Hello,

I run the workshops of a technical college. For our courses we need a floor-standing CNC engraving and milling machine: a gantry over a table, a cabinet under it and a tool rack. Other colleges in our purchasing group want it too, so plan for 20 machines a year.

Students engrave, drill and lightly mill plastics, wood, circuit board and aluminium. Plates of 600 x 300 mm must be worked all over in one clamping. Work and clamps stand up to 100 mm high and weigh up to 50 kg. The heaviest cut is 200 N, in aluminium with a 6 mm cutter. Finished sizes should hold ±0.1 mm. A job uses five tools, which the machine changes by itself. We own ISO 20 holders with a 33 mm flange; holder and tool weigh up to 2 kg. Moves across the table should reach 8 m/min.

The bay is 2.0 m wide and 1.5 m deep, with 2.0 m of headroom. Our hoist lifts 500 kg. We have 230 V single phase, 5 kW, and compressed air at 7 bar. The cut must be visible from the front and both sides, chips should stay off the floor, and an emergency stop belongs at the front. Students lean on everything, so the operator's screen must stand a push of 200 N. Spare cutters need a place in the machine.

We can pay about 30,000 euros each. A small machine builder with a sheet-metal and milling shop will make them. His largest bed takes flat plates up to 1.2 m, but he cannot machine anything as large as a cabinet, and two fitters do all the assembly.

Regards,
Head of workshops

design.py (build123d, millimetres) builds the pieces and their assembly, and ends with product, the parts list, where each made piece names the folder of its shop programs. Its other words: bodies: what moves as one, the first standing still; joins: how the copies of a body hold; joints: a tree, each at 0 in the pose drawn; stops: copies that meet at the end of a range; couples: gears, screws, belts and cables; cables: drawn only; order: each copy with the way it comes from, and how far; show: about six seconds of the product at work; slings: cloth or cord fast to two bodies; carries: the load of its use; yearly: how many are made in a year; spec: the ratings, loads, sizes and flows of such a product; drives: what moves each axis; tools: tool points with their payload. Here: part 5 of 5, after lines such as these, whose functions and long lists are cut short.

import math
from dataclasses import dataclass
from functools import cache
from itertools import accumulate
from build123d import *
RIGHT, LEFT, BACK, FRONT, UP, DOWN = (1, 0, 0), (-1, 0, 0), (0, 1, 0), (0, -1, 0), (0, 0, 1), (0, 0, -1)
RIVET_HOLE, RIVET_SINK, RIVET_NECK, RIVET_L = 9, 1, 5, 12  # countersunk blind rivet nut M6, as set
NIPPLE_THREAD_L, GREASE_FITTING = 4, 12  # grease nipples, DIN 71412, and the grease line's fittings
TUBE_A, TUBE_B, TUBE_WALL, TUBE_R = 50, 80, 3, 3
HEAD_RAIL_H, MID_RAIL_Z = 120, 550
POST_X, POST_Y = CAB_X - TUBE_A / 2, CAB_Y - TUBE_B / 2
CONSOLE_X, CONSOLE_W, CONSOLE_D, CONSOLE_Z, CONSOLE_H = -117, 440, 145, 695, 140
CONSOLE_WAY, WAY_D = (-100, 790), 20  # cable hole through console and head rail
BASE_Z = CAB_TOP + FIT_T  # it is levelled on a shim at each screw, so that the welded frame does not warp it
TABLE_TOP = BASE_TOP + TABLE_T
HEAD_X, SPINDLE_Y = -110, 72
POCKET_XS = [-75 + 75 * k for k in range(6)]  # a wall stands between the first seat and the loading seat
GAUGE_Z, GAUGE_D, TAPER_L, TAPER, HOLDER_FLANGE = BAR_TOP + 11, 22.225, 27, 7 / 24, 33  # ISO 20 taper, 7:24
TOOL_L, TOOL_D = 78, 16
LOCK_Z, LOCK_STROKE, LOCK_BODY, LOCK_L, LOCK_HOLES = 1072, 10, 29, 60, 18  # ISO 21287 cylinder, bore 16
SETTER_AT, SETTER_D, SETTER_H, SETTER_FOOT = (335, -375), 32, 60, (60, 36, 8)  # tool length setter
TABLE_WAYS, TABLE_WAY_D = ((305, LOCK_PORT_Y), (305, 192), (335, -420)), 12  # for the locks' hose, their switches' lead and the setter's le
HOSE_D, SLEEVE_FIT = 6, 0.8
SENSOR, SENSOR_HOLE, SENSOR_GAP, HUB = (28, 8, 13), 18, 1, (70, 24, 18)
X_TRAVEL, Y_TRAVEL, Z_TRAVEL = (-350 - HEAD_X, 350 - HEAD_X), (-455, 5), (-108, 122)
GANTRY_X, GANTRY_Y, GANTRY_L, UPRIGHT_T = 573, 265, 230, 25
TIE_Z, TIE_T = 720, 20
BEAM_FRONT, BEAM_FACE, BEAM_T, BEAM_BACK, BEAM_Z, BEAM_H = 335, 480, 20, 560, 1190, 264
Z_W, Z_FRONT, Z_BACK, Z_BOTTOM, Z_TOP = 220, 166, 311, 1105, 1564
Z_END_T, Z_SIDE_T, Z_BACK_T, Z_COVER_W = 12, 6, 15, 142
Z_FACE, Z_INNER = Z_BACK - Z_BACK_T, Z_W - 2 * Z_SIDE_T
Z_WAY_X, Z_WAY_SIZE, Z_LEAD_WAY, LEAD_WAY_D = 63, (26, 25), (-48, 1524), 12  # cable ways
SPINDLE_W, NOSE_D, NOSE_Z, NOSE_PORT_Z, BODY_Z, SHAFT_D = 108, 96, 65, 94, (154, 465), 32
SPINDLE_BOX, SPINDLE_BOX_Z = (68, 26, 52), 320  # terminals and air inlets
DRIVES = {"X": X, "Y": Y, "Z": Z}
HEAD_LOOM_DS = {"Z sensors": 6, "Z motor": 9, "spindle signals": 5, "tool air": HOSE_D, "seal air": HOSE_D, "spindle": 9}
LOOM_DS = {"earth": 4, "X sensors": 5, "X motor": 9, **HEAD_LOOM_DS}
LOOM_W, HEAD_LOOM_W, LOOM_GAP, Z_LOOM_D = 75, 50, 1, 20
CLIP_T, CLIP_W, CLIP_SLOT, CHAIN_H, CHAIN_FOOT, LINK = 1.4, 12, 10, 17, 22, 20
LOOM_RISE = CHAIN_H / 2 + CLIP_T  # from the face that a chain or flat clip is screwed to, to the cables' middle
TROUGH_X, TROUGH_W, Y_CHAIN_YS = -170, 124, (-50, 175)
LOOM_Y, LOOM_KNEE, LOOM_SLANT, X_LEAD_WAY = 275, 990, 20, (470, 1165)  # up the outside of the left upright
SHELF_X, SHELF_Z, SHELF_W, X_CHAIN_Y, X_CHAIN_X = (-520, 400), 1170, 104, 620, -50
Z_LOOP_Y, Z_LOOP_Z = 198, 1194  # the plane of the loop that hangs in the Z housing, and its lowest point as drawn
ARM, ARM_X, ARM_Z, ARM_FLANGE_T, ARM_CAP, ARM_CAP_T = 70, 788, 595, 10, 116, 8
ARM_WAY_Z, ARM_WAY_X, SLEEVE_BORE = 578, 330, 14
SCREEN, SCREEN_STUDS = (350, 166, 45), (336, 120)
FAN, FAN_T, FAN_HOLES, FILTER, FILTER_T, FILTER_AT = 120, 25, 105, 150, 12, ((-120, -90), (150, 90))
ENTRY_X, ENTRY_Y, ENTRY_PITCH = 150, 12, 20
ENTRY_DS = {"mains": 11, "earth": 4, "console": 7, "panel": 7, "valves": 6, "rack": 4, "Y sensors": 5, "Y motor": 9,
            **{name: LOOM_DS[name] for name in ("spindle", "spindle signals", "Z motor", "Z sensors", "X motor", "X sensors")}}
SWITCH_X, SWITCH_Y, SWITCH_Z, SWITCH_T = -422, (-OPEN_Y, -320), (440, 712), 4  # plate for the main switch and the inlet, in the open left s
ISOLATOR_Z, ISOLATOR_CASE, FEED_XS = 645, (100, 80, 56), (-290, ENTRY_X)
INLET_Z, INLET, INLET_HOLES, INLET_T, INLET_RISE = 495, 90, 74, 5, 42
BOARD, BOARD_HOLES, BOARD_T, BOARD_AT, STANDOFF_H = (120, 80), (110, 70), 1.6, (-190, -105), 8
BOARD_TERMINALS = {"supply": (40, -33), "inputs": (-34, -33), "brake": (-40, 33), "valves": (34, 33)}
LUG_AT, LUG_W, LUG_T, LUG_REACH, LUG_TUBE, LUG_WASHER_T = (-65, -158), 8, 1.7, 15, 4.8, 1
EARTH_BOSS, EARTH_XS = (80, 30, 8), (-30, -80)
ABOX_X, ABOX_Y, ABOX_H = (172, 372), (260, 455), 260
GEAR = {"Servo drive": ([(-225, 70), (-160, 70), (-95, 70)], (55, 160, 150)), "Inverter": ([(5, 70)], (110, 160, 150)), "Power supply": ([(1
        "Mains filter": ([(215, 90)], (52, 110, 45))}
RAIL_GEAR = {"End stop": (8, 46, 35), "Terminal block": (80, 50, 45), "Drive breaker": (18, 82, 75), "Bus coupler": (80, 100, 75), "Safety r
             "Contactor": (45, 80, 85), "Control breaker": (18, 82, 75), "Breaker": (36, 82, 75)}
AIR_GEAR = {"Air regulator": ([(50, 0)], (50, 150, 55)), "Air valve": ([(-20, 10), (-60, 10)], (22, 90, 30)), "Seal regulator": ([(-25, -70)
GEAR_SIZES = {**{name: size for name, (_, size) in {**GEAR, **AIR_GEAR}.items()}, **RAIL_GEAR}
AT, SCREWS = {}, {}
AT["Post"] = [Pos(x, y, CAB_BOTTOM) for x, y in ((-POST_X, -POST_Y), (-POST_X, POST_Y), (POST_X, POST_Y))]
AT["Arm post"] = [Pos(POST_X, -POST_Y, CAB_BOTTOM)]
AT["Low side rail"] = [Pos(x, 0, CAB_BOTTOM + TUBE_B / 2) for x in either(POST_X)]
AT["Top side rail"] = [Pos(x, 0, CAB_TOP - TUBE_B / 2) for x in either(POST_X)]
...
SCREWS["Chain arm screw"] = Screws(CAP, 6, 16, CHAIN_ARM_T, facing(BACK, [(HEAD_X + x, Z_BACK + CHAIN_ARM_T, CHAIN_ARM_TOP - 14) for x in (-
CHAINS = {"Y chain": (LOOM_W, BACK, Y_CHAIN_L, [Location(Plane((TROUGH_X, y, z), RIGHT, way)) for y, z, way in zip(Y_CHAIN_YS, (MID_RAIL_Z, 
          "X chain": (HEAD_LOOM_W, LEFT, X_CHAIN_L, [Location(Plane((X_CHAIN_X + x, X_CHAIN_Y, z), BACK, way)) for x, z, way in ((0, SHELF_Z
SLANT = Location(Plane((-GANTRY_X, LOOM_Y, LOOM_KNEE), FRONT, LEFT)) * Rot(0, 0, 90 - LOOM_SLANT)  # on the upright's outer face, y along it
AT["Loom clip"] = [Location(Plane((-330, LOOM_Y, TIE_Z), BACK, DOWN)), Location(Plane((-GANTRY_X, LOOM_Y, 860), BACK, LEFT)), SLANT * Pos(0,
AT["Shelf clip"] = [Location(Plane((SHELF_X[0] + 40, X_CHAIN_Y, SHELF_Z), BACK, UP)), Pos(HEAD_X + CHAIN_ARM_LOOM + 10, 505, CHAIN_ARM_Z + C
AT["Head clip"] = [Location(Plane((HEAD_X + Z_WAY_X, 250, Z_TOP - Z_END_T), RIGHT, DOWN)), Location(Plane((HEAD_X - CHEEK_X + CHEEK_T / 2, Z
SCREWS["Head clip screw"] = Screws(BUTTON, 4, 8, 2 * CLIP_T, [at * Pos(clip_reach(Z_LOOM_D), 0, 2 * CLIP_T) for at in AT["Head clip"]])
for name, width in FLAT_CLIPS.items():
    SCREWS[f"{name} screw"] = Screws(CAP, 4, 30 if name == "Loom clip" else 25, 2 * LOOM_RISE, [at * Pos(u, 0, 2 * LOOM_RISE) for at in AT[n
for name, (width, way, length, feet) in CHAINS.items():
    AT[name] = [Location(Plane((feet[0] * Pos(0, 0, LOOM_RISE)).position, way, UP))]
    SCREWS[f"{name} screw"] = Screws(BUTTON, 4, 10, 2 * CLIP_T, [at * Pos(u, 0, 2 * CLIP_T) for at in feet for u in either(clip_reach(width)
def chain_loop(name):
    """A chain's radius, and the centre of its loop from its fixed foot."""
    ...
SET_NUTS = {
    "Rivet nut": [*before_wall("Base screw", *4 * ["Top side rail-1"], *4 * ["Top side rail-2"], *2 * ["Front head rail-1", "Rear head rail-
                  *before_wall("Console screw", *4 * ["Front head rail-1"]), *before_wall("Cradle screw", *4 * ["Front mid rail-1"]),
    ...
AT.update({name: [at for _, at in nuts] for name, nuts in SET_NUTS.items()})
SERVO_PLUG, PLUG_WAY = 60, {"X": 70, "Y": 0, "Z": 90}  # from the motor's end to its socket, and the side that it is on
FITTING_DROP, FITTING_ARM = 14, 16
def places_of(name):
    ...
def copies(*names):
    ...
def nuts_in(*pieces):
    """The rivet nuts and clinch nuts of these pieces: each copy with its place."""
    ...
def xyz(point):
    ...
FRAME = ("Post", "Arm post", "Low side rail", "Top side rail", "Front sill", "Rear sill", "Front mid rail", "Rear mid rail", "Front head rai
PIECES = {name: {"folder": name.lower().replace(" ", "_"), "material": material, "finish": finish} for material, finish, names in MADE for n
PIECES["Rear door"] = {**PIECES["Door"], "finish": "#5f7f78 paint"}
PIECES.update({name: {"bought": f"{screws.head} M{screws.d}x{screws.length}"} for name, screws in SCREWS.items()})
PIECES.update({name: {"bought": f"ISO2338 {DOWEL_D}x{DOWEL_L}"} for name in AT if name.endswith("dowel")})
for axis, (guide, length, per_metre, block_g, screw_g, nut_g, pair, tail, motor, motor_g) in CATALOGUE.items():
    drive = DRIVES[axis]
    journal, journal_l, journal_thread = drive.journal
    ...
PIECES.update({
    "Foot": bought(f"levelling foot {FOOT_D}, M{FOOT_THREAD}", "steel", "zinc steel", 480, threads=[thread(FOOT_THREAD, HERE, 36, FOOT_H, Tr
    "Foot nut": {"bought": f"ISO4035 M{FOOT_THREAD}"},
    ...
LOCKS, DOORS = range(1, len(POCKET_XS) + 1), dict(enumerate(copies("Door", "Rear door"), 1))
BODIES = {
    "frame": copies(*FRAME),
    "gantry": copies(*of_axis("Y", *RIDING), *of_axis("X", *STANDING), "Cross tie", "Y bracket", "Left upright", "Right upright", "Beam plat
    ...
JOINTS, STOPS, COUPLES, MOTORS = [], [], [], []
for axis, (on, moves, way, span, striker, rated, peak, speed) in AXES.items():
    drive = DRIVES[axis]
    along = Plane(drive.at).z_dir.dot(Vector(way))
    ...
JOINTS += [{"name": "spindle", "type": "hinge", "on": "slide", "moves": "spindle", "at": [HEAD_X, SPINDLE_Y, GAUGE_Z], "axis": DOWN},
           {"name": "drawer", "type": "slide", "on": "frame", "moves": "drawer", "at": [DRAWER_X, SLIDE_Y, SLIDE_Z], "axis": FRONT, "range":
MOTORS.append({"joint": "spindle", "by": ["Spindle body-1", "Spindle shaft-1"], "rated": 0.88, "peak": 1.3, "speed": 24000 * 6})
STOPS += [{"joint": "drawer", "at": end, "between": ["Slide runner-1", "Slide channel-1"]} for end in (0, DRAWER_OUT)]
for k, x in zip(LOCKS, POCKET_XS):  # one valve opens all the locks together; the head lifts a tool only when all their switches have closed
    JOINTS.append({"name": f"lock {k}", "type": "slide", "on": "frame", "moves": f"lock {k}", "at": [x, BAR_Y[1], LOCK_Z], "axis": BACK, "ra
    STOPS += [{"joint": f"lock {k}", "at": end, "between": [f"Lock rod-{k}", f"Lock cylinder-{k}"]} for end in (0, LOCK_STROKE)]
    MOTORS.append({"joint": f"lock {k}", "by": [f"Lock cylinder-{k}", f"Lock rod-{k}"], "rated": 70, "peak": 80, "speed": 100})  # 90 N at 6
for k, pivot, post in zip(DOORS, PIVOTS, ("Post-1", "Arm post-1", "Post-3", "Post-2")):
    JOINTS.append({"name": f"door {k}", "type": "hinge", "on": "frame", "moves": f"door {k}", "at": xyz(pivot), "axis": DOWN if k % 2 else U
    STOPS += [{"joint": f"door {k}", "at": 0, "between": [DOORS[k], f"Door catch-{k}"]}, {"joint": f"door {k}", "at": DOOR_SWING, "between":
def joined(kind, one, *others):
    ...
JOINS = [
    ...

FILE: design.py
    *joined("weld", "Beam box-1", *copies("Beam pad", "Beam flange")),
    *joined("weld", "Drawer front-1", "Drawer bin-1"), *joined("weld", "Arm tube-1", "Arm flange-1", "Arm riser-1"), *joined("weld", "Arm riser-1", "Arm cap-1"),
    *joined("weld", "Control box shell-1", "Control box bottom-1", "Control box top-1"), *joined("weld", "Control box face-1", *copies("Screen stud")),
    *joined("weld", "Electrical box-1", *copies("Electrical box top", "Electrical box bottom", "Electrical box rim", "Backplate boss")),
    *joined("weld", "Electrical box rim-1", "Electrical box top-1", "Electrical box bottom-1"), *joined("glue", "Electrical box lid-1", "Lid gasket-1"),
    *joined("snap", "DIN rail-1", *copies(*RAIL_GEAR)), *[[cylinder, switch, "snap"] for cylinder, switch in zip(copies("Lock cylinder"), copies("Lock switch"))],
    *joined("weld", "Air box-1", "Air box end-1", "Air box top-1"), *joined("weld", "Air box end-1", "Air box top-1"),
    *joined("weld", "Hood front-1", *copies("Hood side")),
    *joined("snap", "Front head rail-1", "Rail grommet-1", "Rail grommet-2"), *joined("snap", "Front mid rail-1", *copies("Rail grommet")[2:]),
    *[[owner, f"{name}-{k + 1}", "crimp" if name == "Rivet nut" else "press"] for name, nuts in SET_NUTS.items() for k, (owner, _) in enumerate(nuts)],
    *joined("press", "Arm post-1", "Arm sleeve-1"), *joined("press", "Table-1", *copies("Table sleeve")), *joined("press", "Backplate-1", *copies("Standoff")),
    *joined("press", "Base plate-1", *copies("Y housing dowel", "Motor bracket dowel")), *joined("press", "Cross tie-1", *copies("Upright dowel")),
    *joined("press", "Left upright-1", *copies("Beam dowel")[:2]), *joined("press", "Right upright-1", *copies("Beam dowel")[2:]),
    *joined("press", "Beam plate-1", *copies("X housing dowel", "End plate dowel")), *joined("press", "Z back plate-1", *copies("Z housing dowel", "Shoe dowel", "Z top dowel", "Z bottom dowel")),
    *joined("press", "Saddle-1", *copies("Saddle dowel")), *joined("press", "Slide plate-1", *copies("Slide plate dowel", "Adapter dowel")), *joined("press", "Spindle adapter-1", "Spindle dowel-1"),
    *[[holder, cutter, "press"] for holder, cutter in zip(copies("Tool holder"), copies("Cutter"))],  # shrunk in, 0.02 tight; drawn at one size
    *joined("rests", "Rack bar-1", *copies("Tool holder")[1:]),
    *joined("snap", "Tool holder-1", "Spindle shaft-1"),  # the drawbar's claws and disc springs pull it into the taper, and air releases it
    # the bearings' inner rings sit on k5 journals, drawn at their nominal size
    *[join for axis in DRIVES for join in (*joined("press", f"{axis} screw-1", *copies(f"{axis} bearing inner", f"{axis} tail inner")), *joined("clamp", f"{axis} screw hub-1", f"{axis} screw-1"),
                                           *joined("clamp", f"{axis} motor hub-1", f"{axis} rotor-1"), *joined("snap", f"{axis} circlip-1", f"{axis} screw-1"))],
]


# ---------------------------------------------------------------- order of assembly

def put(what, way=None, travel=1800):
    """One step; what is a copy, a group, or a piece with all its copies, or a list of these."""
    names = [what] if isinstance(what, str) else what
    step = {"put": [copy for name in names for copy in (copies(name) if name in PIECES else [name])]}
    return [{**step, "from": xyz(way), "travel": travel} if way else step]


def along_own_axes(placed_copies, travel):
    """Puts each copy in along its own z axis, those that point the same way in one step."""
    ways = {}
    for copy, at in placed_copies:
        ways.setdefault(tuple(xyz(Plane(at).z_dir)), []).append(copy)
    return [step for way, names in ways.items() for step in put(names, way, travel)]


def axially(name, travel, which=slice(None)):
    return along_own_axes(list(zip(copies(name), places_of(name)))[which], travel)

def fasten(*sets, which=slice(None), beyond=10):
    return [step for name in sets for step in axially(name, SCREWS[name].length + SCREWS[name].sink + beyond, which=which)]


def clipped(name, first, count=1):
    each = len(places_of(f"{name} screw")) // len(AT[name])
    return axially(name, 40, which=slice(first, first + count)) + fasten(f"{name} screw", which=slice(each * first, each * (first + count)))


def earthed(which):
    return axially("Earth washer", 20, which=which) + axially("Earth lug", 20, which=which) + fasten("Earth screw", which=which)


def set_nuts(*pieces):  # clinch nuts are pressed into the single sheets; they are listed once their box stands
    return along_own_axes(nuts_in(*pieces).items(), RIVET_L + 2)


def moved(what, *path, **more):
    return [{**put(what)[0], "path": path, **more}]


def group(name, *steps):
    return [{"group": name, "steps": [step for some in steps for step in some]}]


def screw_unit(axis):
    """The screw with its nut, housings, bearings and half of the coupling, built on the bench."""
    tail = Plane(DRIVES[axis].at).z_dir
    motor, pair = -tail, [[f"{axis} bearing inner-{k}", f"{axis} bearing outer-{k}"] for k in (1, 2)]
    steps = [put([f"{axis} screw", f"{axis} nut"]), axially("Grease union" if axis == "Y" else f"{axis} nut nipple", 15), put(f"{axis} nut housing", tail, 1100), fasten(f"{axis} nut screw"), put(f"@{axis} fixed housing", motor, 150),
             put(pair[0], motor, 120), put(pair[1], motor, 120), put(f"{axis} bearing cap", motor, 120), fasten(f"{axis} cap screw"), put(f"{axis} spacer", motor, 120),
             put(f"{axis} lock nut", motor, 120), put(f"{axis} screw hub", motor, 120), put(f"{axis} spider", motor, 60),
             put([f"{axis} tail inner", f"{axis} tail outer"], tail, 40), put(f"{axis} circlip", tail, 40)]
    if axis != "Z":
        steps += [put(f"{axis} tail housing", tail, 60), put([f"{axis} buffer-2", f"{axis} buffer stud-2"], motor, 14)]
    return (group(f"{axis} fixed housing", put(f"{axis} fixed housing"), put([f"{axis} buffer-1", f"{axis} buffer stud-1"], tail, 14)) + group(f"{axis} screw unit", *steps)
            + group(f"{axis} motor unit", put([f"{axis} motor", f"{axis} rotor"]), put(f"{axis} motor hub", tail, 60)))


def fasten_motor(axis):
    """Its screws are laid into the flutes from the side."""
    seats = map(Plane, places_of(f"{axis} motor screw"))
    return [step for copy, at in zip(copies(f"{axis} motor screw"), seats) for step in moved(copy, xyz(at.z_dir * 22), xyz(at.x_dir * 60))]


def sensors(axis):
    return axially(f"{axis} sensor", 30) + axially(f"{axis} hub", 30) + fasten(f"{axis} sensor screw", f"{axis} hub screw")


def door(k):
    out = Vector(FRONT if k < 3 else BACK)
    return (group(f"door {k}", put(DOORS[k]), put(f"Door handle-{k}", out, 60), fasten("Door handle screw", which=slice(2 * k - 2, 2 * k))) + put(f"Door washer-{k}", out, 80) + put(f"@door {k}", out, 80)
            + moved(f"Low pivot-{k}", (0, 0, 50), xyz(out * -78)) + moved(f"Top pivot-{k}", (0, 0, -50), xyz(out * -78)))


SLOPE_UP = Plane(SLOPE).z_dir
# Every screw of the drives, the guides and the moving links is set with medium thread lock
ORDER = [step for steps in (
    # the frame is welded, painted and stood on its feet
    group("frame", put("Post-1"), put(["Low side rail-1", "Top side rail-1"], BACK), put("Post-2", BACK),
          put(["Front sill", "Rear sill", "Front mid rail", "Rear mid rail", "Front head rail", "Rear head rail"], RIGHT), put(["Arm post", "Post-3"], RIGHT),
          put(["Low side rail-2", "Top side rail-2"], RIGHT), put("Floor bearer", DOWN), put("Panel tab", FRONT), put("Gusset", FRONT, 30),
          put("Earth boss", BACK, 30), put("Foot plate", DOWN), put("Switch plate", BACK, 30), set_nuts(*FRAME),
          *[group(f"foot {k}", put(f"Foot-{k}"), put(f"Foot nut-{k}", UP, 60)) + put(f"@foot {k}", DOWN, 60) for k in range(1, 5)]),
    put("@frame"), put("Floor", FRONT), fasten("Floor screw"), axially("Door catch", 30), fasten("Catch screw", "Top catch screw"),
    axially("Rail grommet", 20), put("Arm sleeve", RIGHT, 80), earthed(slice(1, 3)),
    # the electrics and the air gear
    put(["Isolator", "Isolator knob"], LEFT, 60), put("Mains inlet", LEFT, 60), fasten("Isolator screw", "Inlet screw"),
    group("backplate", put("Backplate"), put("Standoff", RIGHT, 30), put("Relay board", LEFT, 200), fasten("Board screw"), put("DIN rail", LEFT, 30), fasten("DIN rail screw"), earthed(slice(1)),
          put(list(GEAR), LEFT, 200), fasten("Gear screw"), *[put(copy, LEFT, 200) for copy in copies(*RAIL_GEAR)]),
    group("box lid", put("Electrical box lid"), set_nuts("Electrical box lid"), put("Lid gasket", RIGHT, 20), put("Fan", RIGHT, 40), put("Filter", LEFT, 30), fasten("Fan screw", "Filter screw"), earthed(slice(5, 6))),
    *[group(part, put(piece), set_nuts(piece)) for part, piece in (("box shell", "Electrical box"), ("box top", "Electrical box top"), ("box rim", "Electrical box rim"))],
    group("electrical box", put("@box shell"), put("Backplate boss", LEFT, 300), put("Electrical box bottom", DOWN, 30), put("@box top", UP, 30), put("@box rim", LEFT, 30),
          *[moved(f"Earth {part}-5", (0, -45, 0), (-150, 0, 0)) for part in ("washer", "lug", "screw")],
          put("@backplate", LEFT, 300), fasten("Backplate screw"), put("Cable entry", UP, 30), fasten("Entry screw"), put("@box lid", LEFT, 60), fasten("Box lid screw")),
    group("air box", put("Air box"), put("Air box end", BACK, 30), put("Air box top", UP, 30), set_nuts("Air box"),
          moved(list(AIR_GEAR), (0, 30, 0), (0, 0, -ABOX_H)), fasten("Air gear screw", beyond=90), put("Air inlet", LEFT, 30)),
    put("@electrical box", UP), put("@air box", BACK), *[fasten("Box foot screw", which=slice(k, None, 4), beyond=30) for k in range(4)],
    # the arm, the drawer and the trough
    group("arm", put("Arm tube"), put("Arm flange", LEFT, 30), put("Arm riser", UP, 100), put("Arm cap", UP, 30)), put("@arm", RIGHT, 100), fasten("Arm screw"),
    group("drawer", put("Drawer bin"), put("Drawer front", FRONT, 40), put("Drawer handle", FRONT, 40), moved("Drawer handle screw", (0, 40, 0), (0, 0, 120)),
          put(["Slide runner-1", "Slide channel-1"], LEFT, 40), put(["Slide runner-2", "Slide channel-2"], RIGHT, 40), fasten("Runner screw")),
    put("Drawer cradle", FRONT, 400), fasten("Cradle screw"), put("@drawer", FRONT, 400), fasten("Channel screw"),
    group("trough", put("Cable trough"), set_nuts("Cable trough")), put("@trough", DOWN, 30), fasten("Trough screw"),
    # the base plate, with the Y guides and the Y drive under it; it is levelled on its shims
    screw_unit("Y"),
    group("base", put("Base plate"), put(["Y housing dowel", "Motor bracket dowel"], DOWN, 30), put("Rail pad", DOWN, 30), fasten("Rail pad screw"), axially("Y rail", 60), fasten("Y rail screw"),
          put("Y block", BACK, 500), axially("Y nipple", 15), put("Y bracket-1", RIGHT, 100), put("Y bracket-2", LEFT, 100), fasten("Y block screw"),
          put("@Y screw unit", DOWN, 60), put("Y motor bracket", DOWN, 20), fasten("Y housing screw", "Motor bracket screw"),
          put("@Y motor unit", BACK, 80), fasten("Y motor screw"), sensors("Y"), put("Skirt-1", RIGHT, 60), put("Skirt-2", LEFT, 60), fasten("Skirt screw")),
    put("Base shim", UP, 30), put("@base", UP, 200), fasten("Base screw"),
    # the gantry's foot; the gap under the nut's housing is measured, and its fitting plate is ground to it
    group("cross tie", put("Cross tie"), put("Upright dowel", UP, 30), axially("Grease elbow", 15), axially("Y nut nipple", 15), clipped("Loom clip", 0), earthed(slice(3, 4))),
    moved("@cross tie", (0, 0, -22), (1300, 0, 0)), fasten("Bracket screw"), put("Nut fitting plate", FRONT, 60), fasten("Y carrier screw"), put("Y chain", LEFT, 700), fasten("Y chain screw"),
    # table, guard and rack
    put("Table", UP, 30), fasten("Table screw"), put(["Table sleeve", "Tool setter"], UP, 30), fasten("Setter screw"), put("Front guard", UP, 200), put("Rear guard", UP, 200), fasten("Guard screw"),
    put(["Front pane", "Side pane"], UP, 200), fasten("Pane screw"), axially("Pane nut", 15),
    *[group(f"rack post {k}", put(f"Rack foot-{k}"), put(post, UP, 20), fasten("Rack post screw", which=slice(2 * k - 2, 2 * k))) + put(f"@rack post {k}", UP, 200)
      for k, post in enumerate(("Left rack post", "Right rack post"), 1)], fasten("Rack foot screw"),
    group("rack", put("Rack strip"), put(["Lock cylinder", "Lock rod"], BACK, 60), fasten("Cylinder screw"), put(["Lock tee", "Lock elbow"], DOWN, 30), put("Lock switch", LEFT, 20),
          put("Rack bar", DOWN, 30), fasten("Strip middle screw"), put("Lock finger", FRONT, 80), fasten("Finger screw")),
    put("@rack", UP, 60), fasten("Rack bar screw", "Rack strip screw"),
    *[group(f"tool {k}", put(f"Tool holder-{k}"), put(f"Cutter-{k}", DOWN, 40))
      + moved(f"@tool {k}", (0, 0, 120), aside={copy: (0, LOCK_STROKE, 0) for copy in BODIES.get(f"lock {k - 1}", ())}) for k in range(1, len(AT["Cutter"]) + 1)],
    # the uprights and the beam, with fitting plates ground to the gaps that are left
    put(["Left upright", "Right upright"], UP, 30), fasten("Upright screw"), put("Bracket fitting plate", FRONT, 240), fasten("Upright side screw"), put("Beam dowel", FRONT, 30), clipped("Loom clip", 1, 2),
    screw_unit("X"), group("beam box", put("Beam box"), put("Beam pad", FRONT, 30), put("Beam flange-1", LEFT, 30), put("Beam flange-2", RIGHT, 30)),
    group("beam", put("Beam plate"), put(["X housing dowel", "End plate dowel"], FRONT, 30), put("X rail", FRONT, 30), fasten("X rail screw"), put("X block", LEFT, 650), axially("X nipple", 15), sensors("X"),
          put("Carriage plate", FRONT, 30), fasten("X block screw"), put("Carriage shoe", FRONT, 30), fasten("Shoe rear screw"), put("@X screw unit", FRONT, 80), fasten("X housing screw", "X carrier screw"),
          put("@beam box", BACK, 30), fasten("Beam box screw"), put(["Motor end plate", "Far end plate"], FRONT, 160), put("@X motor unit", LEFT, 80), fasten_motor("X"), fasten("End plate screw")),
    moved("@beam", (0, -12, 0), (0, 0, 400)), fasten("Beam screw"), put("Beam fitting plate", BACK, 80), fasten("Beam flange screw"),
    group("chain shelf", put("Chain shelf"), set_nuts("Chain shelf"), clipped("Shelf clip", 0)), put("@chain shelf", BACK, 30), fasten("Chain shelf screw"),
    put("X chain", UP, 300), fasten("X chain screw", which=slice(2)),
    put("Beam cover", FRONT, 120), fasten("Beam cover screw"), put("Carriage strap", UP, 60), fasten("Strap rear screw"), put("Beam lid", UP, 60), fasten("Beam lid screw"),
    # the Z housing, its drive and the slide
    group("Z back plate", put("Z back plate"), put("Z housing dowel", FRONT, 30), put("Shoe dowel", BACK, 30), put("Z top dowel", UP, 30), put("Z bottom dowel", DOWN, 30),
          put("Z rail", FRONT, 30), fasten("Z rail screw"), put("Z block", DOWN, 260), axially("Z nipple", 15), sensors("Z")),
    screw_unit("Z"), group("left cheek", put("Cheek-1"), clipped("Head clip", 1)), group("Z top", put("Z top plate"), clipped("Head clip", 0)),
    group("saddle", put("Saddle"), put("Saddle dowel", FRONT, 30), put(["@left cheek", "Cheek-2"], FRONT, 30), fasten("Cheek screw")),
    group("Z housing", put("@Z back plate"), put("@saddle", FRONT, 40), fasten("Z block screw"), put("@Z screw unit", FRONT, 120), fasten("Z housing screw", "Z carrier screw"),
          put("Z bottom plate", DOWN, 40), fasten("Z bottom screw"), put(["Z buffer-2", "Z buffer stud-2"], UP, 14), put("@Z top", UP, 40), fasten("Z top screw"), put("@Z motor unit", UP, 80), fasten_motor("Z"),
          put("Z side plate-1", LEFT, 30), put("Z side plate-2", RIGHT, 30), fasten("Z side screw")),
    put("@Z housing", FRONT, 12), fasten("Shoe front screw", "Strap front screw", beyond=140), put("Z cover", FRONT, 30), fasten("Z cover screw"),
    group("chain arm", put("Chain arm"), clipped("Shelf clip", 1)), put("@chain arm", UP, 200), fasten("Chain arm screw"), fasten("X chain screw", which=slice(2, 4)),
    group("slide plate", put("Slide plate"), put("Slide plate dowel", BACK, 30)), put("@slide plate", FRONT, 12), fasten("Slide plate screw"),
    group("spindle adapter", put("Spindle adapter"), put("Spindle dowel-1", FRONT, 30)),
    group("spindle", put(["Spindle body", "Spindle nose", "Spindle shaft"]), put("Spindle dowel-2", BACK, 30), put("@spindle adapter", BACK, 30), fasten("Spindle screw")),
    put("@spindle", UP, 700), put("Adapter dowel", FRONT, 40), fasten("Adapter screw"),
    group("hood", put("Hood front"), put("Hood side", BACK, 30)), put("@hood", FRONT, 200), fasten("Hood screw"),
    # console, control box and doors
    put("Front panel", FRONT, 30), fasten("Panel screw"),
    group("console", put("Console"), *[moved(copy, xyz(SLOPE_UP * -10), (math.copysign(40, CONSOLE_X - at.position.X), 0, 0), xyz(SLOPE_UP * 150)) for copy, at in nuts_in("Console").items()]),
    put("@console", FRONT, 30), fasten("Console screw"),
    group("console lid", put("Console lid"), put(["Push button", "Stop button"], SLOPE_UP, 40), put("Button nut", -SLOPE_UP, 40), put(["Button contacts", "Stop contacts"], -SLOPE_UP, 40)),
    put("@console lid", SLOPE_UP, 100), fasten("Console lid screw"),
    group("control box", put("Control box shell"), put("Control box bottom", DOWN, 30), put("Control box top", UP, 30), set_nuts("Control box shell", "Control box bottom")),
    put("@control box", UP, 30), fasten("Control box screw"),
    group("face", put("Control box face"), put("Screen stud", BACK, 30), put("Panel computer", BACK, 30), put("Screen nut", BACK, 30)), put("@face", FRONT, 80), fasten("Face screw"),
    *[door(k) for k in DOORS],
) for step in steps]


# ---------------------------------------------------------------- cables and hoses

def on(body, *points):
    """Corners of a cable's way that move with one body; a fourth number is the bend's radius."""
    return [(body, Vector(*tuple(point)[:3]), *tuple(point)[3:]) for point in points]


def spot(name, u=0, v=0, w=0, k=0):
    return (AT[name][k] * Pos(u, v, w)).position


def side_by_side(sizes):
    """Each cable's place in a flat bundle, from its middle."""
    pitches = [d + LOOM_GAP for d in sizes.values()]
    return {name: edge - (pitch + sum(pitches)) / 2 for name, pitch, edge in zip(sizes, pitches, accumulate(pitches))}


def headings(corners):
    return [(b[1] - a[1]).normalized() for a, b in zip(corners, corners[1:])]


def beside(bundle, shift):
    """One cable of a bundle, which starts so far off its middle."""
    ways, corners = headings(bundle), []
    for (body, point, *radius), a, b in zip(bundle, ways[:1] + ways, ways + ways[-1:]):
        mitre = shift - a * (shift.dot(b) / (1 + a.dot(b)))
        corners.append((body, point + mitre, *radius))
        shift = mitre - b * mitre.dot(b)
    return corners


def cable(d, finish, *runs):
    """Straight between its corners, and bent at each to three diameters or more."""
    corners = [corner for run in runs for corner in run]
    ways = headings(corners)
    lengths = [(b[1] - a[1]).length for a, b in zip(corners, corners[1:])]
    reach = [0, *((c[2] if len(c) > 2 else 3.2 * d) * math.tan(math.radians(a.get_angle(b) / 2)) for c, a, b in zip(corners[1:], ways, ways[1:])), 0]
    through = []
    for k, (body, point, *_) in enumerate(corners):
        fits = min([1, *(lengths[j] / (reach[j] + reach[j + 1]) for j in (k - 1, k) if reach[k])])
        for way, s in ((ways[max(k - 1, 0)], -1), (ways[min(k, len(ways) - 1)], 1)):
            place = point + way * (s * reach[k] * fits)
            if not through or (place - Vector(through[-1][1])).length > 1:
                through.append([body, xyz(place), xyz(way)])
    return {"d": d, "finish": finish, "through": through}


def terminal(name, across=0, row=1, k=0):
    """A point on the front of a piece of switchgear, in its upper (1) or lower (-1) half."""
    w, h, depth = GEAR_SIZES[name]
    return spot(name, across * w / 2, row * (h / 2 - 18), depth, k)


def board_terminal(name):
    return spot("Relay board", *BOARD_TERMINALS[name], BOARD_T)


def jumper(d, finish, a, b, x=230):
    return cable(d, finish, on("frame", a, (x, a.Y, a.Z), (x, b.Y, b.Z), b))


def entry_y(name):
    return ENTRY_Y + ENTRY_YS[list(ENTRY_DS).index(name)]


def leaving(name, end, z):
    """From a terminal in the electrical box, up through one grommet of the entry plate."""
    return on("frame", end, (end.X - 30, end.Y, end.Z), (ENTRY_X, entry_y(name), end.Z), (ENTRY_X, entry_y(name), z))


def to_hub(axis, body, k, port, *between):
    """A sensor's lead."""
    return cable(3, SIGNAL, on(body, spot(f"{axis} sensor", SENSOR[0], 0, SENSOR[2] / 2, k), *between, port))


def through_chain(name, fixed, moving):
    """The middle of a chain, from its fixed foot round its loop to its moving foot."""
    (r, centre), feet = chain_loop(name), CHAINS[name][3]
    start, end = ((at * Pos(0, 0, LOOM_RISE)).position for at in feet)
    return on(fixed, start, *((*spot(name, centre - r, 0, z), r) for z in (0, 2 * r))) + on(moving, end)


POWER, SIGNAL, MAINS, LOW_VOLT, EARTH, HOSE = "orange rubber", "grey rubber", "black rubber", "blue rubber", "green rubber", "light blue plastic"
IN_LOOM, IN_HEAD_LOOM, LOOM_BEND = side_by_side(LOOM_DS), side_by_side(HEAD_LOOM_DS), 30
IN_Z_LOOM = {"spindle": (4.5, 0, 0), "tool air": (-3, 0, 5.5), "seal air": (-3, 0, -5.5), "spindle signals": (-6.5, 0, 0)}
LOOM_LEVEL, UNDER_TIE, OUTSIDE, SHELF_LEVEL = MID_RAIL_Z + LOOM_RISE, TIE_Z - LOOM_RISE, -GANTRY_X - LOOM_RISE, SHELF_Z + LOOM_RISE
LOOM = (through_chain("Y chain", "frame", "gantry")
        + on("gantry", (TROUGH_X, LOOM_Y, UNDER_TIE, LOOM_BEND), (-480, LOOM_Y, UNDER_TIE, 10 * LOOM_BEND), (OUTSIDE - 6, LOOM_Y, UNDER_TIE - 6, LOOM_BEND),
             (OUTSIDE, LOOM_Y, 800, 10 * LOOM_BEND), (OUTSIDE, LOOM_Y, LOOM_KNEE, LOOM_BEND), spot("Loom clip", 0, 12, LOOM_RISE, 2)))
ACROSS_SLANT = -Plane(SLANT).x_dir
head_start = LOOM[-1][1] + ACROSS_SLANT * (IN_LOOM["spindle"] - IN_HEAD_LOOM["spindle"])
head_knee = head_start.Z + (X_CHAIN_Y - head_start.Y) * math.tan(math.radians(LOOM_SLANT))
HEAD_LOOM = on("gantry", head_start, (OUTSIDE, X_CHAIN_Y, head_knee, LOOM_BEND), (OUTSIDE, X_CHAIN_Y, SHELF_LEVEL, LOOM_BEND)) + through_chain("X chain", "gantry", "carriage")
top_clip, cheek_clip = (spot("Head clip", w=Z_LOOM_D / 2 + CLIP_T, k=k) for k in range(2))
Z_LOOP_R, PAST_COVER, spindle_box = (top_clip.X - cheek_clip.X) / 2, HEAD_X - (Z_COVER_W + Z_INNER) / 4, spot("Spindle body", -SPINDLE_BOX[0] / 2, (SPINDLE_W + SPINDLE_BOX[1]) / 2, SPINDLE_BOX_Z)
Z_LOOM = (on("carriage", (top_clip.X, Z_BACK + 28, top_clip.Z), (top_clip.X, Z_LOOP_Y, top_clip.Z, LOOM_BEND), *((x, Z_LOOP_Y, Z_LOOP_Z, Z_LOOP_R + 5) for x in (top_clip.X, cheek_clip.X)))
          + on("slide", cheek_clip + (0, 0, 19), (PAST_COVER, Z_LOOP_Y, spindle_box.Z), (PAST_COVER, spindle_box.Y, spindle_box.Z), spindle_box))


def along_loom(name, y, z=LOOM_LEVEL):
    """Joins its lane behind the Y chain and follows it up the left upright, or on through the X chain and over the chain arm."""
    run = beside(LOOM, Vector(IN_LOOM[name], 0, 0))
    lane = run[0][1]
    run = on("frame", (lane.X, y, z), lane + (0, 26, 0)) + run[1:]
    if name in IN_HEAD_LOOM:
        run += beside(HEAD_LOOM, ACROSS_SLANT * IN_HEAD_LOOM[name])[1:]
        end, clip = run[-1][1], spot("Shelf clip", IN_HEAD_LOOM[name], 0, LOOM_RISE, 1)
        run += on("carriage", (clip.X, end.Y, end.Z, LOOM_BEND), (clip.X, end.Y, clip.Z, LOOM_BEND), (*clip - (0, 34 - IN_HEAD_LOOM[name] / 2, 0), LOOM_BEND))
    return run + (beside(Z_LOOM, Vector(IN_Z_LOOM[name])) if name in IN_Z_LOOM else [])


def from_box(name, end):
    z = LOOM_LEVEL + LOOM_BEND
    return leaving(name, end, z) + along_loom(name, entry_y(name), z)


def from_air_box(name, port, y):
    return on("frame", port, (port.X, y, port.Z), (120, y, port.Z), (120, y, LOOM_LEVEL)) + along_loom(name, y)


def motor_plug(axis, out=0, back=0):
    drive = DRIVES[axis]
    return (AT[f"{axis} motor"][0] * Rot(0, 0, PLUG_WAY[axis]) * Pos(drive.servo.flange / 2 + 6 + out, 0, SERVO_PLUG - drive.servo.length - back)).position


def hub_port(axis, u, side):
    return spot(f"{axis} hub", u, side * HUB[1] / 2, HUB[2] / 2)


def hub_face(axis, u):
    return spot(f"{axis} hub", u, 0, HUB[2])


def to_lug(k, over=0):
    """Comes down behind an earth lug and runs straight into its barrel."""
    return [spot("Earth lug", u, 0, w, k) for u, w in ((45, over), (45, LUG_TUBE / 2), (LUG_REACH, LUG_TUBE / 2))]


x_plug, x_bend, y_plug, z_plug = motor_plug("X", out=10), motor_plug("X", out=60), motor_plug("Y", back=15), motor_plug("Z", out=10)
REAR_Y, FEED_Z = 412, MID_RAIL_Z + TUBE_A / 2
CONTACTS = [spot("Button nut", 0, 0, -40, k) for k in range(5)]
SCREEN_BACK, TEES = spot("Panel computer", w=SCREEN[2]), [(at * Pos(0, 0, -FITTING_DROP)).position for at in LOCK_FITTINGS]
tool_valve, lock_valve = terminal("Air valve"), terminal("Air valve", k=1)
earth_bar, earth_run = [terminal("Terminal block", 0.2 * k - 0.8, -1) for k in range(5)], along_loom("earth", 170, 570)
x_sensors_run, x_motor_run = from_box("X sensors", terminal("Bus coupler", -0.2)), from_box("X motor", terminal("Servo drive", k=1))
switch_ends = [[spot("Lock switch", -3, 0, along, k) for along in (4, 12, 8)] for k in range(len(POCKET_XS))]
z_lead_way = Vector(HEAD_X + Z_LEAD_WAY[0], Z_BACK, Z_LEAD_WAY[1])

# Supply rails
#   230 V 25 A, 4 mm2: inlet, main switch, two-pole breaker, filter, contactor, terminal block; from there to the inverter, and through a breaker of 10 A and 1.5 mm2 to each servo drive
#   earth, 4 mm2: with the feed to the terminal block's earth bar; from there to the backplate, the box, its lid and the frame, and from the frame to the gantry
#   24 V 6.5 A: power supply, fed ahead of the contactor through a breaker of 6 A; about 3 A are drawn
#   6 bar air: coupling plug, filter regulator with its pressure switch, two valves and the seal regulator
#   4 bar air: seal regulator, and a hose for the spindle's seal and taper air
# Loads and inputs
#   X, Y and Z motors (2.8, 4.2 and 2.8 A, three times that at peak): one servo drive each; hybrid cables of 4 x 0.5 mm2, whose fourth core earths the motor and its plate, with the encoder's pair
#   Z brake (24 V 0.4 A): the Z drive's brake output works relay K1 of the relay board, which feeds the brake pair of the Z motor's cable; a Zener diode lets it close in about 20 ms
#   spindle (10 A): inverter, screened 4 x 1 mm2, whose fourth core earths the spindle and the slide
#   set values for the spindle and the axes: EtherCAT, in one line from the bus coupler through the inverter to the three servo drives
#   spindle's 24 V fan, thermal switch and clamp sensors: bus coupler, spindle signal cable
#   tool release and rack locks (24 V 0.1 A each): bus coupler, relays K2 and K3, valve cable, then one hose each
#   the six locks' switches, in series: bus coupler, rack cable
#   home and limit sensors, and the tool setter on the Y hub: bus coupler, through the hub and the signal cable of each axis
#   pressure switch: bus coupler, through two cores of the valve cable
#   power, start and hold buttons: bus coupler, console cable
#   emergency stop: two channels of the console cable to the safety relay. Its prompt contacts make the drives brake to a stand and the Z drive close its brake;
#     half a second later its delayed contacts drop the drives' and the inverter's torque, the contactor and the relay board's supply
#   reset button: console cable, in series with the contactor's mirror contact, to the safety relay's monitored reset; releasing the stop button starts nothing
#   controller with its screen (24 V 1.3 A) and EtherCAT: panel cable through the arm; box fan (24 V 0.2 A): power supply
CABLES = [
    cable(9, POWER, x_motor_run, on("gantry", x_motor_run[-1][1] + Plane(SLANT).y_dir * 80, (OUTSIDE, x_bend.Y, x_bend.Z), x_bend, x_plug)),
    cable(9, POWER, leaving("Y motor", terminal("Servo drive", k=2), 640), on("frame", (220, entry_y("Y motor"), 640), (220, 445, 640), (y_plug.X + 60, 445, 700), (y_plug.X, 445, y_plug.Z), y_plug)),
    cable(9, POWER, from_box("Z motor", terminal("Servo drive")), on("carriage", (HEAD_X - 15, 345, 1530), (HEAD_X - 15, 345, z_plug.Z), z_plug)),
    cable(9, POWER, from_box("spindle", terminal("Inverter", -0.7, -1))),
    cable(5, SIGNAL, from_box("spindle signals", terminal("Bus coupler", -0.8))),
    cable(HOSE_D, HOSE, from_air_box("tool air", tool_valve, 356)),
    cable(HOSE_D, HOSE, from_air_box("seal air", terminal("Seal regulator", row=-1), 342)),
    cable(6, SIGNAL, from_box("Z sensors", terminal("Bus coupler", -0.5)), on("carriage", z_lead_way + (0, 45, 0), z_lead_way - (0, 62, 0), hub_face("Z", 12) - (0, 29, 0), hub_face("Z", 12))),
    cable(5, SIGNAL, x_sensors_run, on("gantry", x_sensors_run[-1][1] + Plane(SLANT).y_dir * 25, (OUTSIDE - 10, *X_LEAD_WAY), (-525, *X_LEAD_WAY), hub_port("X", -5, -1))),
    cable(5, SIGNAL, leaving("Y sensors", terminal("Bus coupler", 0.1), 625),
          on("frame", (200, entry_y("Y sensors"), 625), (200, REAR_Y, 625), (135, REAR_Y, 690), (135, REAR_Y, BASE_Z - HUB[2] / 2), hub_port("Y", 15, -1))),
    *[to_hub("Y", "frame", k, hub_port("Y", u, 1), (hub_port("Y", u, 1).X, y, BASE_Z - SENSOR[2] / 2)) for k, (y, u) in enumerate(zip(Y_SENSOR_YS, (7, -7, -21)))],
    cable(4, SIGNAL, on("frame", spot("Tool setter", 0, -SETTER_D / 2, 16), (*TABLE_WAYS[2], TABLE_TOP + 16), (*TABLE_WAYS[2], 828), (hub_port("Y", 21, 1).X, TABLE_WAYS[2][1], 828), hub_port("Y", 21, 1))),
    *[to_hub("X", "gantry", k, spot("X hub", HUB[0] / 2, 6, 3 + 4 * k), *[(x, BEAM_FACE - 3 - 4 * k, z) for x, z in ((at, 1302), (-465, 1302), (-465, 1266))]) for k, at in enumerate(X_SENSOR_XS)],
    *[cable(3, SIGNAL, on("carriage", spot("Z sensor", SENSOR[0] - 3, v, w, k), *[(HEAD_X + x, y, z) for x, y, z in way], port)) for k, (v, w, way, port) in enumerate((
        (-SENSOR[1] / 2, 6, ((-98, 290, 1420), (-96, 276.5, 1455)), hub_face("Z", -20) - (10, 1.5, 0)),
        (0, SENSOR[2], ((-98, 264, Z_SENSOR_ZS[1]), (-98, 264, 1505)), hub_face("Z", -10) - (6, 0, 0)),
        (SENSOR[1] / 2, 6, ((98, 290, 1515), (60, 263, 1515), (-86, 263, 1515)), hub_face("Z", 0))))],
    *[cable(3, SIGNAL, on("frame", a[0], a[0] - (0, 0, 24), b[1] - (0, 0, 24), b[1])) for a, b in zip(switch_ends, switch_ends[1:])],
    cable(3, SIGNAL, on("frame", switch_ends[0][1], switch_ends[0][1] - (0, 0, 38), switch_ends[-1][2] - (0, 0, 38), switch_ends[-1][2])),  # the way back, to the rack cable's second core
    cable(4, SIGNAL, leaving("rack", terminal("Bus coupler", 0.4), 612),
          on("frame", (245, entry_y("rack"), 612), (245, REAR_Y + 8, 612), (330, REAR_Y + 8, 700), (330, REAR_Y + 8, 825), (330, TABLE_WAYS[1][1], 825), (*TABLE_WAYS[1], 825), (*TABLE_WAYS[1], 930),
             switch_ends[-1][0] - (0.5, 0, 40), switch_ends[-1][0] - (0.5, 0, 0))),
    cable(4, HOSE, on("gantry", *(spot("Grease union", w=1.5 * GREASE_FITTING + out) for out in (0, 60)), spot("Grease elbow", GREASE_FITTING, 0, GREASE_FITTING / 2))),
    cable(7, SIGNAL, leaving("console", terminal("Safety relay"), 640),
          on("frame", (115, -130, 640), (115, -415, 640), (CONSOLE_WAY[0], -415, 640), (CONSOLE_WAY[0], -415, CONSOLE_WAY[1]), (CONSOLE_WAY[0], -535, CONSOLE_WAY[1]), (CONSOLE_WAY[0] + 40, -535, 740),
             (CONTACTS[4].X + 50, -535, 740), CONTACTS[4] + (50, 0, 0), CONTACTS[4] + (10, 0, 0))),
    *[cable(5, SIGNAL, on("frame", a + (10, 0, 0), b - (10, 0, 0))) for a, b in zip(CONTACTS, CONTACTS[1:])],
    cable(7, SIGNAL, leaving("panel", terminal("Bus coupler", 0.7), ARM_WAY_Z),
          on("frame", (ARM_WAY_X, entry_y("panel"), ARM_WAY_Z), (ARM_WAY_X, -POST_Y, ARM_WAY_Z), (ARM_X, -POST_Y, ARM_WAY_Z), (ARM_X, -POST_Y, SCREEN_BACK.Z), (ARM_X, SCREEN_BACK.Y, SCREEN_BACK.Z))),
    cable(6, SIGNAL, leaving("valves", board_terminal("valves"), 600),
          on("frame", (195, entry_y("valves"), 600), (195, 210, 600), (140, 210, 480), (140, 400, 380), (140, 400, 255), (tool_valve.X, 400, 255), terminal("Air valve", row=-1))),
    *[cable(3, finish, on("frame", *(terminal("Air valve", row=row, k=k) + (0, out, 0) for k, out in ((0, 0), (0, 20), (1, 20), (1, 0))))) for finish, row in ((SIGNAL, -0.5), (LOW_VOLT, -0.25))],
    cable(3, SIGNAL, on("frame", spot("Air regulator", -25, -40, 20), terminal("Air valve", row=-1) + (-11, -10, -23))),
    cable(HOSE_D, HOSE, on("frame", spot("Air regulator", -25, 30, 15), spot("Air valve", 11, 20, 15))),
    cable(HOSE_D, HOSE, on("frame", spot("Air valve", -11, 20, 15), spot("Air valve", 11, 20, 15, 1))),
    cable(HOSE_D, HOSE, on("frame", *(spot("Air valve", u, 20, 15, 1) for u in (-11, -31)), *(spot("Seal regulator", 0, v, 15) for v in (66, 30)))),
    cable(HOSE_D, HOSE, on("frame", lock_valve, (lock_valve.X, REAR_Y + 8, lock_valve.Z), (150, REAR_Y + 8, lock_valve.Z), (150, REAR_Y + 8, 805), (TABLE_WAYS[0][0], REAR_Y + 8, 805),
                           (*TABLE_WAYS[0], 805), (*TABLE_WAYS[0], 930), TEES[-1] + (40, 0, 0), TEES[-1] + (FITTING_ARM, 0, 0))),
    *[cable(HOSE_D, HOSE, on("frame", a + (FITTING_ARM, 0, 0), b - (FITTING_ARM, 0, 0))) for a, b in zip(TEES, TEES[1:])],
    cable(11, MAINS, on("frame", spot("Mains inlet", 28, 0, INLET_RISE), spot("Isolator", -ISOLATOR_CASE[0] / 2, 0, INLET_RISE))),
    cable(11, MAINS, leaving("mains", terminal("Breaker"), FEED_Z + 17),
          on("frame", (FEED_XS[1], -330, FEED_Z), *((x, -POST_Y - 8, FEED_Z) for x in FEED_XS[::-1]), (FEED_XS[0], -385, FEED_Z), (FEED_XS[0] - 50, -360, ISOLATOR_Z), spot("Isolator", w=-SWITCH_T - 8))),
    jumper(8, MAINS, terminal("Breaker", row=-1), terminal("Mains filter", row=-1), 268),
    jumper(8, MAINS, terminal("Mains filter", -0.4), terminal("Contactor"), 250),
    jumper(8, MAINS, terminal("Contactor", row=-1), terminal("Terminal block", 0.7, -1)),
    jumper(6, MAINS, terminal("Mains filter", 0.4), terminal("Control breaker"), 275),
    jumper(5, MAINS, terminal("Control breaker", row=-1), terminal("Power supply", 0.5), 280),
    *[jumper(8, MAINS, terminal("Terminal block", 0.3 * k - 0.8), terminal("Drive breaker", row=-1, k=k), 268 - 9 * k) for k in range(3)],
    *[jumper(7, MAINS, terminal("Drive breaker", k=k), terminal("Servo drive", row=-1, k=k), 195 - 8 * k) for k in range(3)],
    jumper(8, MAINS, terminal("Terminal block", 0.2), terminal("Inverter", 0.6), 185),
    jumper(4, EARTH, terminal("Breaker") + (0, -13, 0), earth_bar[4], 215),
    cable(4, EARTH, on("frame", earth_bar[0], earth_bar[0] + (-25, 0, 0), *to_lug(0, 70))),
    cable(4, EARTH, on("frame", earth_bar[1], earth_bar[1] + (-60, 0, 0), *to_lug(4, 60))),
    cable(4, EARTH, on("frame", earth_bar[2], earth_bar[2] + (-80, 0, 0), *to_lug(5, 80))),
    cable(4, EARTH, leaving("earth", earth_bar[3], 570), on("frame", (EARTH_XS[0], -300, 570), *to_lug(1, 30))),
    cable(4, EARTH, on("frame", *to_lug(2, 30)[::-1], (EARTH_XS[1], -340, 570), (EARTH_XS[1], 170, 570)), earth_run[:6],
          on("gantry", spot("Loom clip", IN_LOOM["earth"], 0, LOOM_RISE) - (25, 0, 0), *to_lug(3)[1:])),
    jumper(3, LOW_VOLT, terminal("Power supply", 0, -1), terminal("Safety relay", 0.7), 245),
    jumper(3, LOW_VOLT, terminal("Power supply", -0.5, -1), terminal("Bus coupler", 0.85), 250),
    cable(5, LOW_VOLT, on("frame", terminal("Power supply", 0.5, -1), (170, -260, 350), (170, -90, 195), spot("Fan", FAN / 2, 30, 12) + (0, -22, 0), spot("Fan", FAN / 2, 30, 12))),
    jumper(3, LOW_VOLT, terminal("Safety relay", 0.7, -1), terminal("Contactor", -0.4, -1), 245),  # the coil
    jumper(3, SIGNAL, terminal("Contactor", -0.6), terminal("Safety relay", 0.35), 240),  # the mirror contact, in the reset loop
    jumper(3, SIGNAL, terminal("Safety relay", -0.2, -1), terminal("Bus coupler", 0.8, -1), 240),  # tells the controller of a stop
    jumper(3, LOW_VOLT, terminal("Safety relay", -0.7, -1), board_terminal("supply"), 245),
    jumper(4, SIGNAL, terminal("Safety relay", -0.5), terminal("Servo drive", 0.6, -1, 2), 205),  # quick stop and torque off
    jumper(4, SIGNAL, terminal("Bus coupler", -0.5, -1), board_terminal("inputs"), 280),
    jumper(3, SIGNAL, terminal("Servo drive", 0.6, -1), board_terminal("inputs") + (0, 7.6, 0), 210),  # the Z drive's brake output
    jumper(3, LOW_VOLT, board_terminal("brake"), terminal("Servo drive", -0.6, -1), 205),
    jumper(4, SIGNAL, terminal("Bus coupler", 0.3, -1), terminal("Inverter", 0.6, -1), 200),
    jumper(4, SIGNAL, terminal("Inverter", -0.6, 0), terminal("Servo drive", 0.4, 0, 2), 205),
    *[jumper(4, SIGNAL, terminal("Servo drive", -0.4, 0, k + 1), terminal("Servo drive", 0.4, 0, k), 205) for k in range(2)],
]

product = {
    "name": "Cabinet gantry CNC engraving and milling machine",
    "yearly": 20,
    "pieces": PIECES,
    "bodies": BODIES,
    "joins": JOINS,
    "joints": JOINTS,
    "stops": STOPS,
    "couples": COUPLES,
    "drives": MOTORS,
    "tools": [{"on": "Spindle shaft-1", "at": [HEAD_X, SPINDLE_Y, GAUGE_Z - TOOL_L], "payload_kg": 2}],  # the tip works from 2 under the table's face, to skim it, to 228 over it
    "slings": [["Y chain-1", "frame", "gantry"], ["X chain-1", "gantry", "carriage"]],  # cable chains of hinged links, which roll at a fixed radius
    "cables": CABLES,
    "order": ORDER,
    "show": [{"move": {"Z": Z_TRAVEL[1]}, "seconds": 1},
             {"move": {"X": -140, "Y": -420, "spindle": 720}, "seconds": 1.4},
             {"move": {"Z": -103, "spindle": 1800}, "seconds": 1, "steady": True},
             {"move": {"X": 360, "spindle": 3600}, "seconds": 1.4, "steady": True},
             {"move": {"Y": -220, "spindle": 4680}, "seconds": 0.8, "steady": True},
             {"move": {"Z": Z_TRAVEL[1], "spindle": 5400}, "seconds": 0.8}],
    "carries": [{"on": ["Table-1"], "newtons": 500}],
    "spec": {"grams": 390000, "volts": 230, "watts": 5000,
             "loads": [{"on": "Tool holder-1", "newtons": 200, "way": RIGHT, "at": [HEAD_X, SPINDLE_Y, GAUGE_Z - TOOL_L]}]},  # the heaviest cut in aluminium, with a 6 mm cutter: 0.6 N m; the 16 mm cutters only skim, at 100 N
}
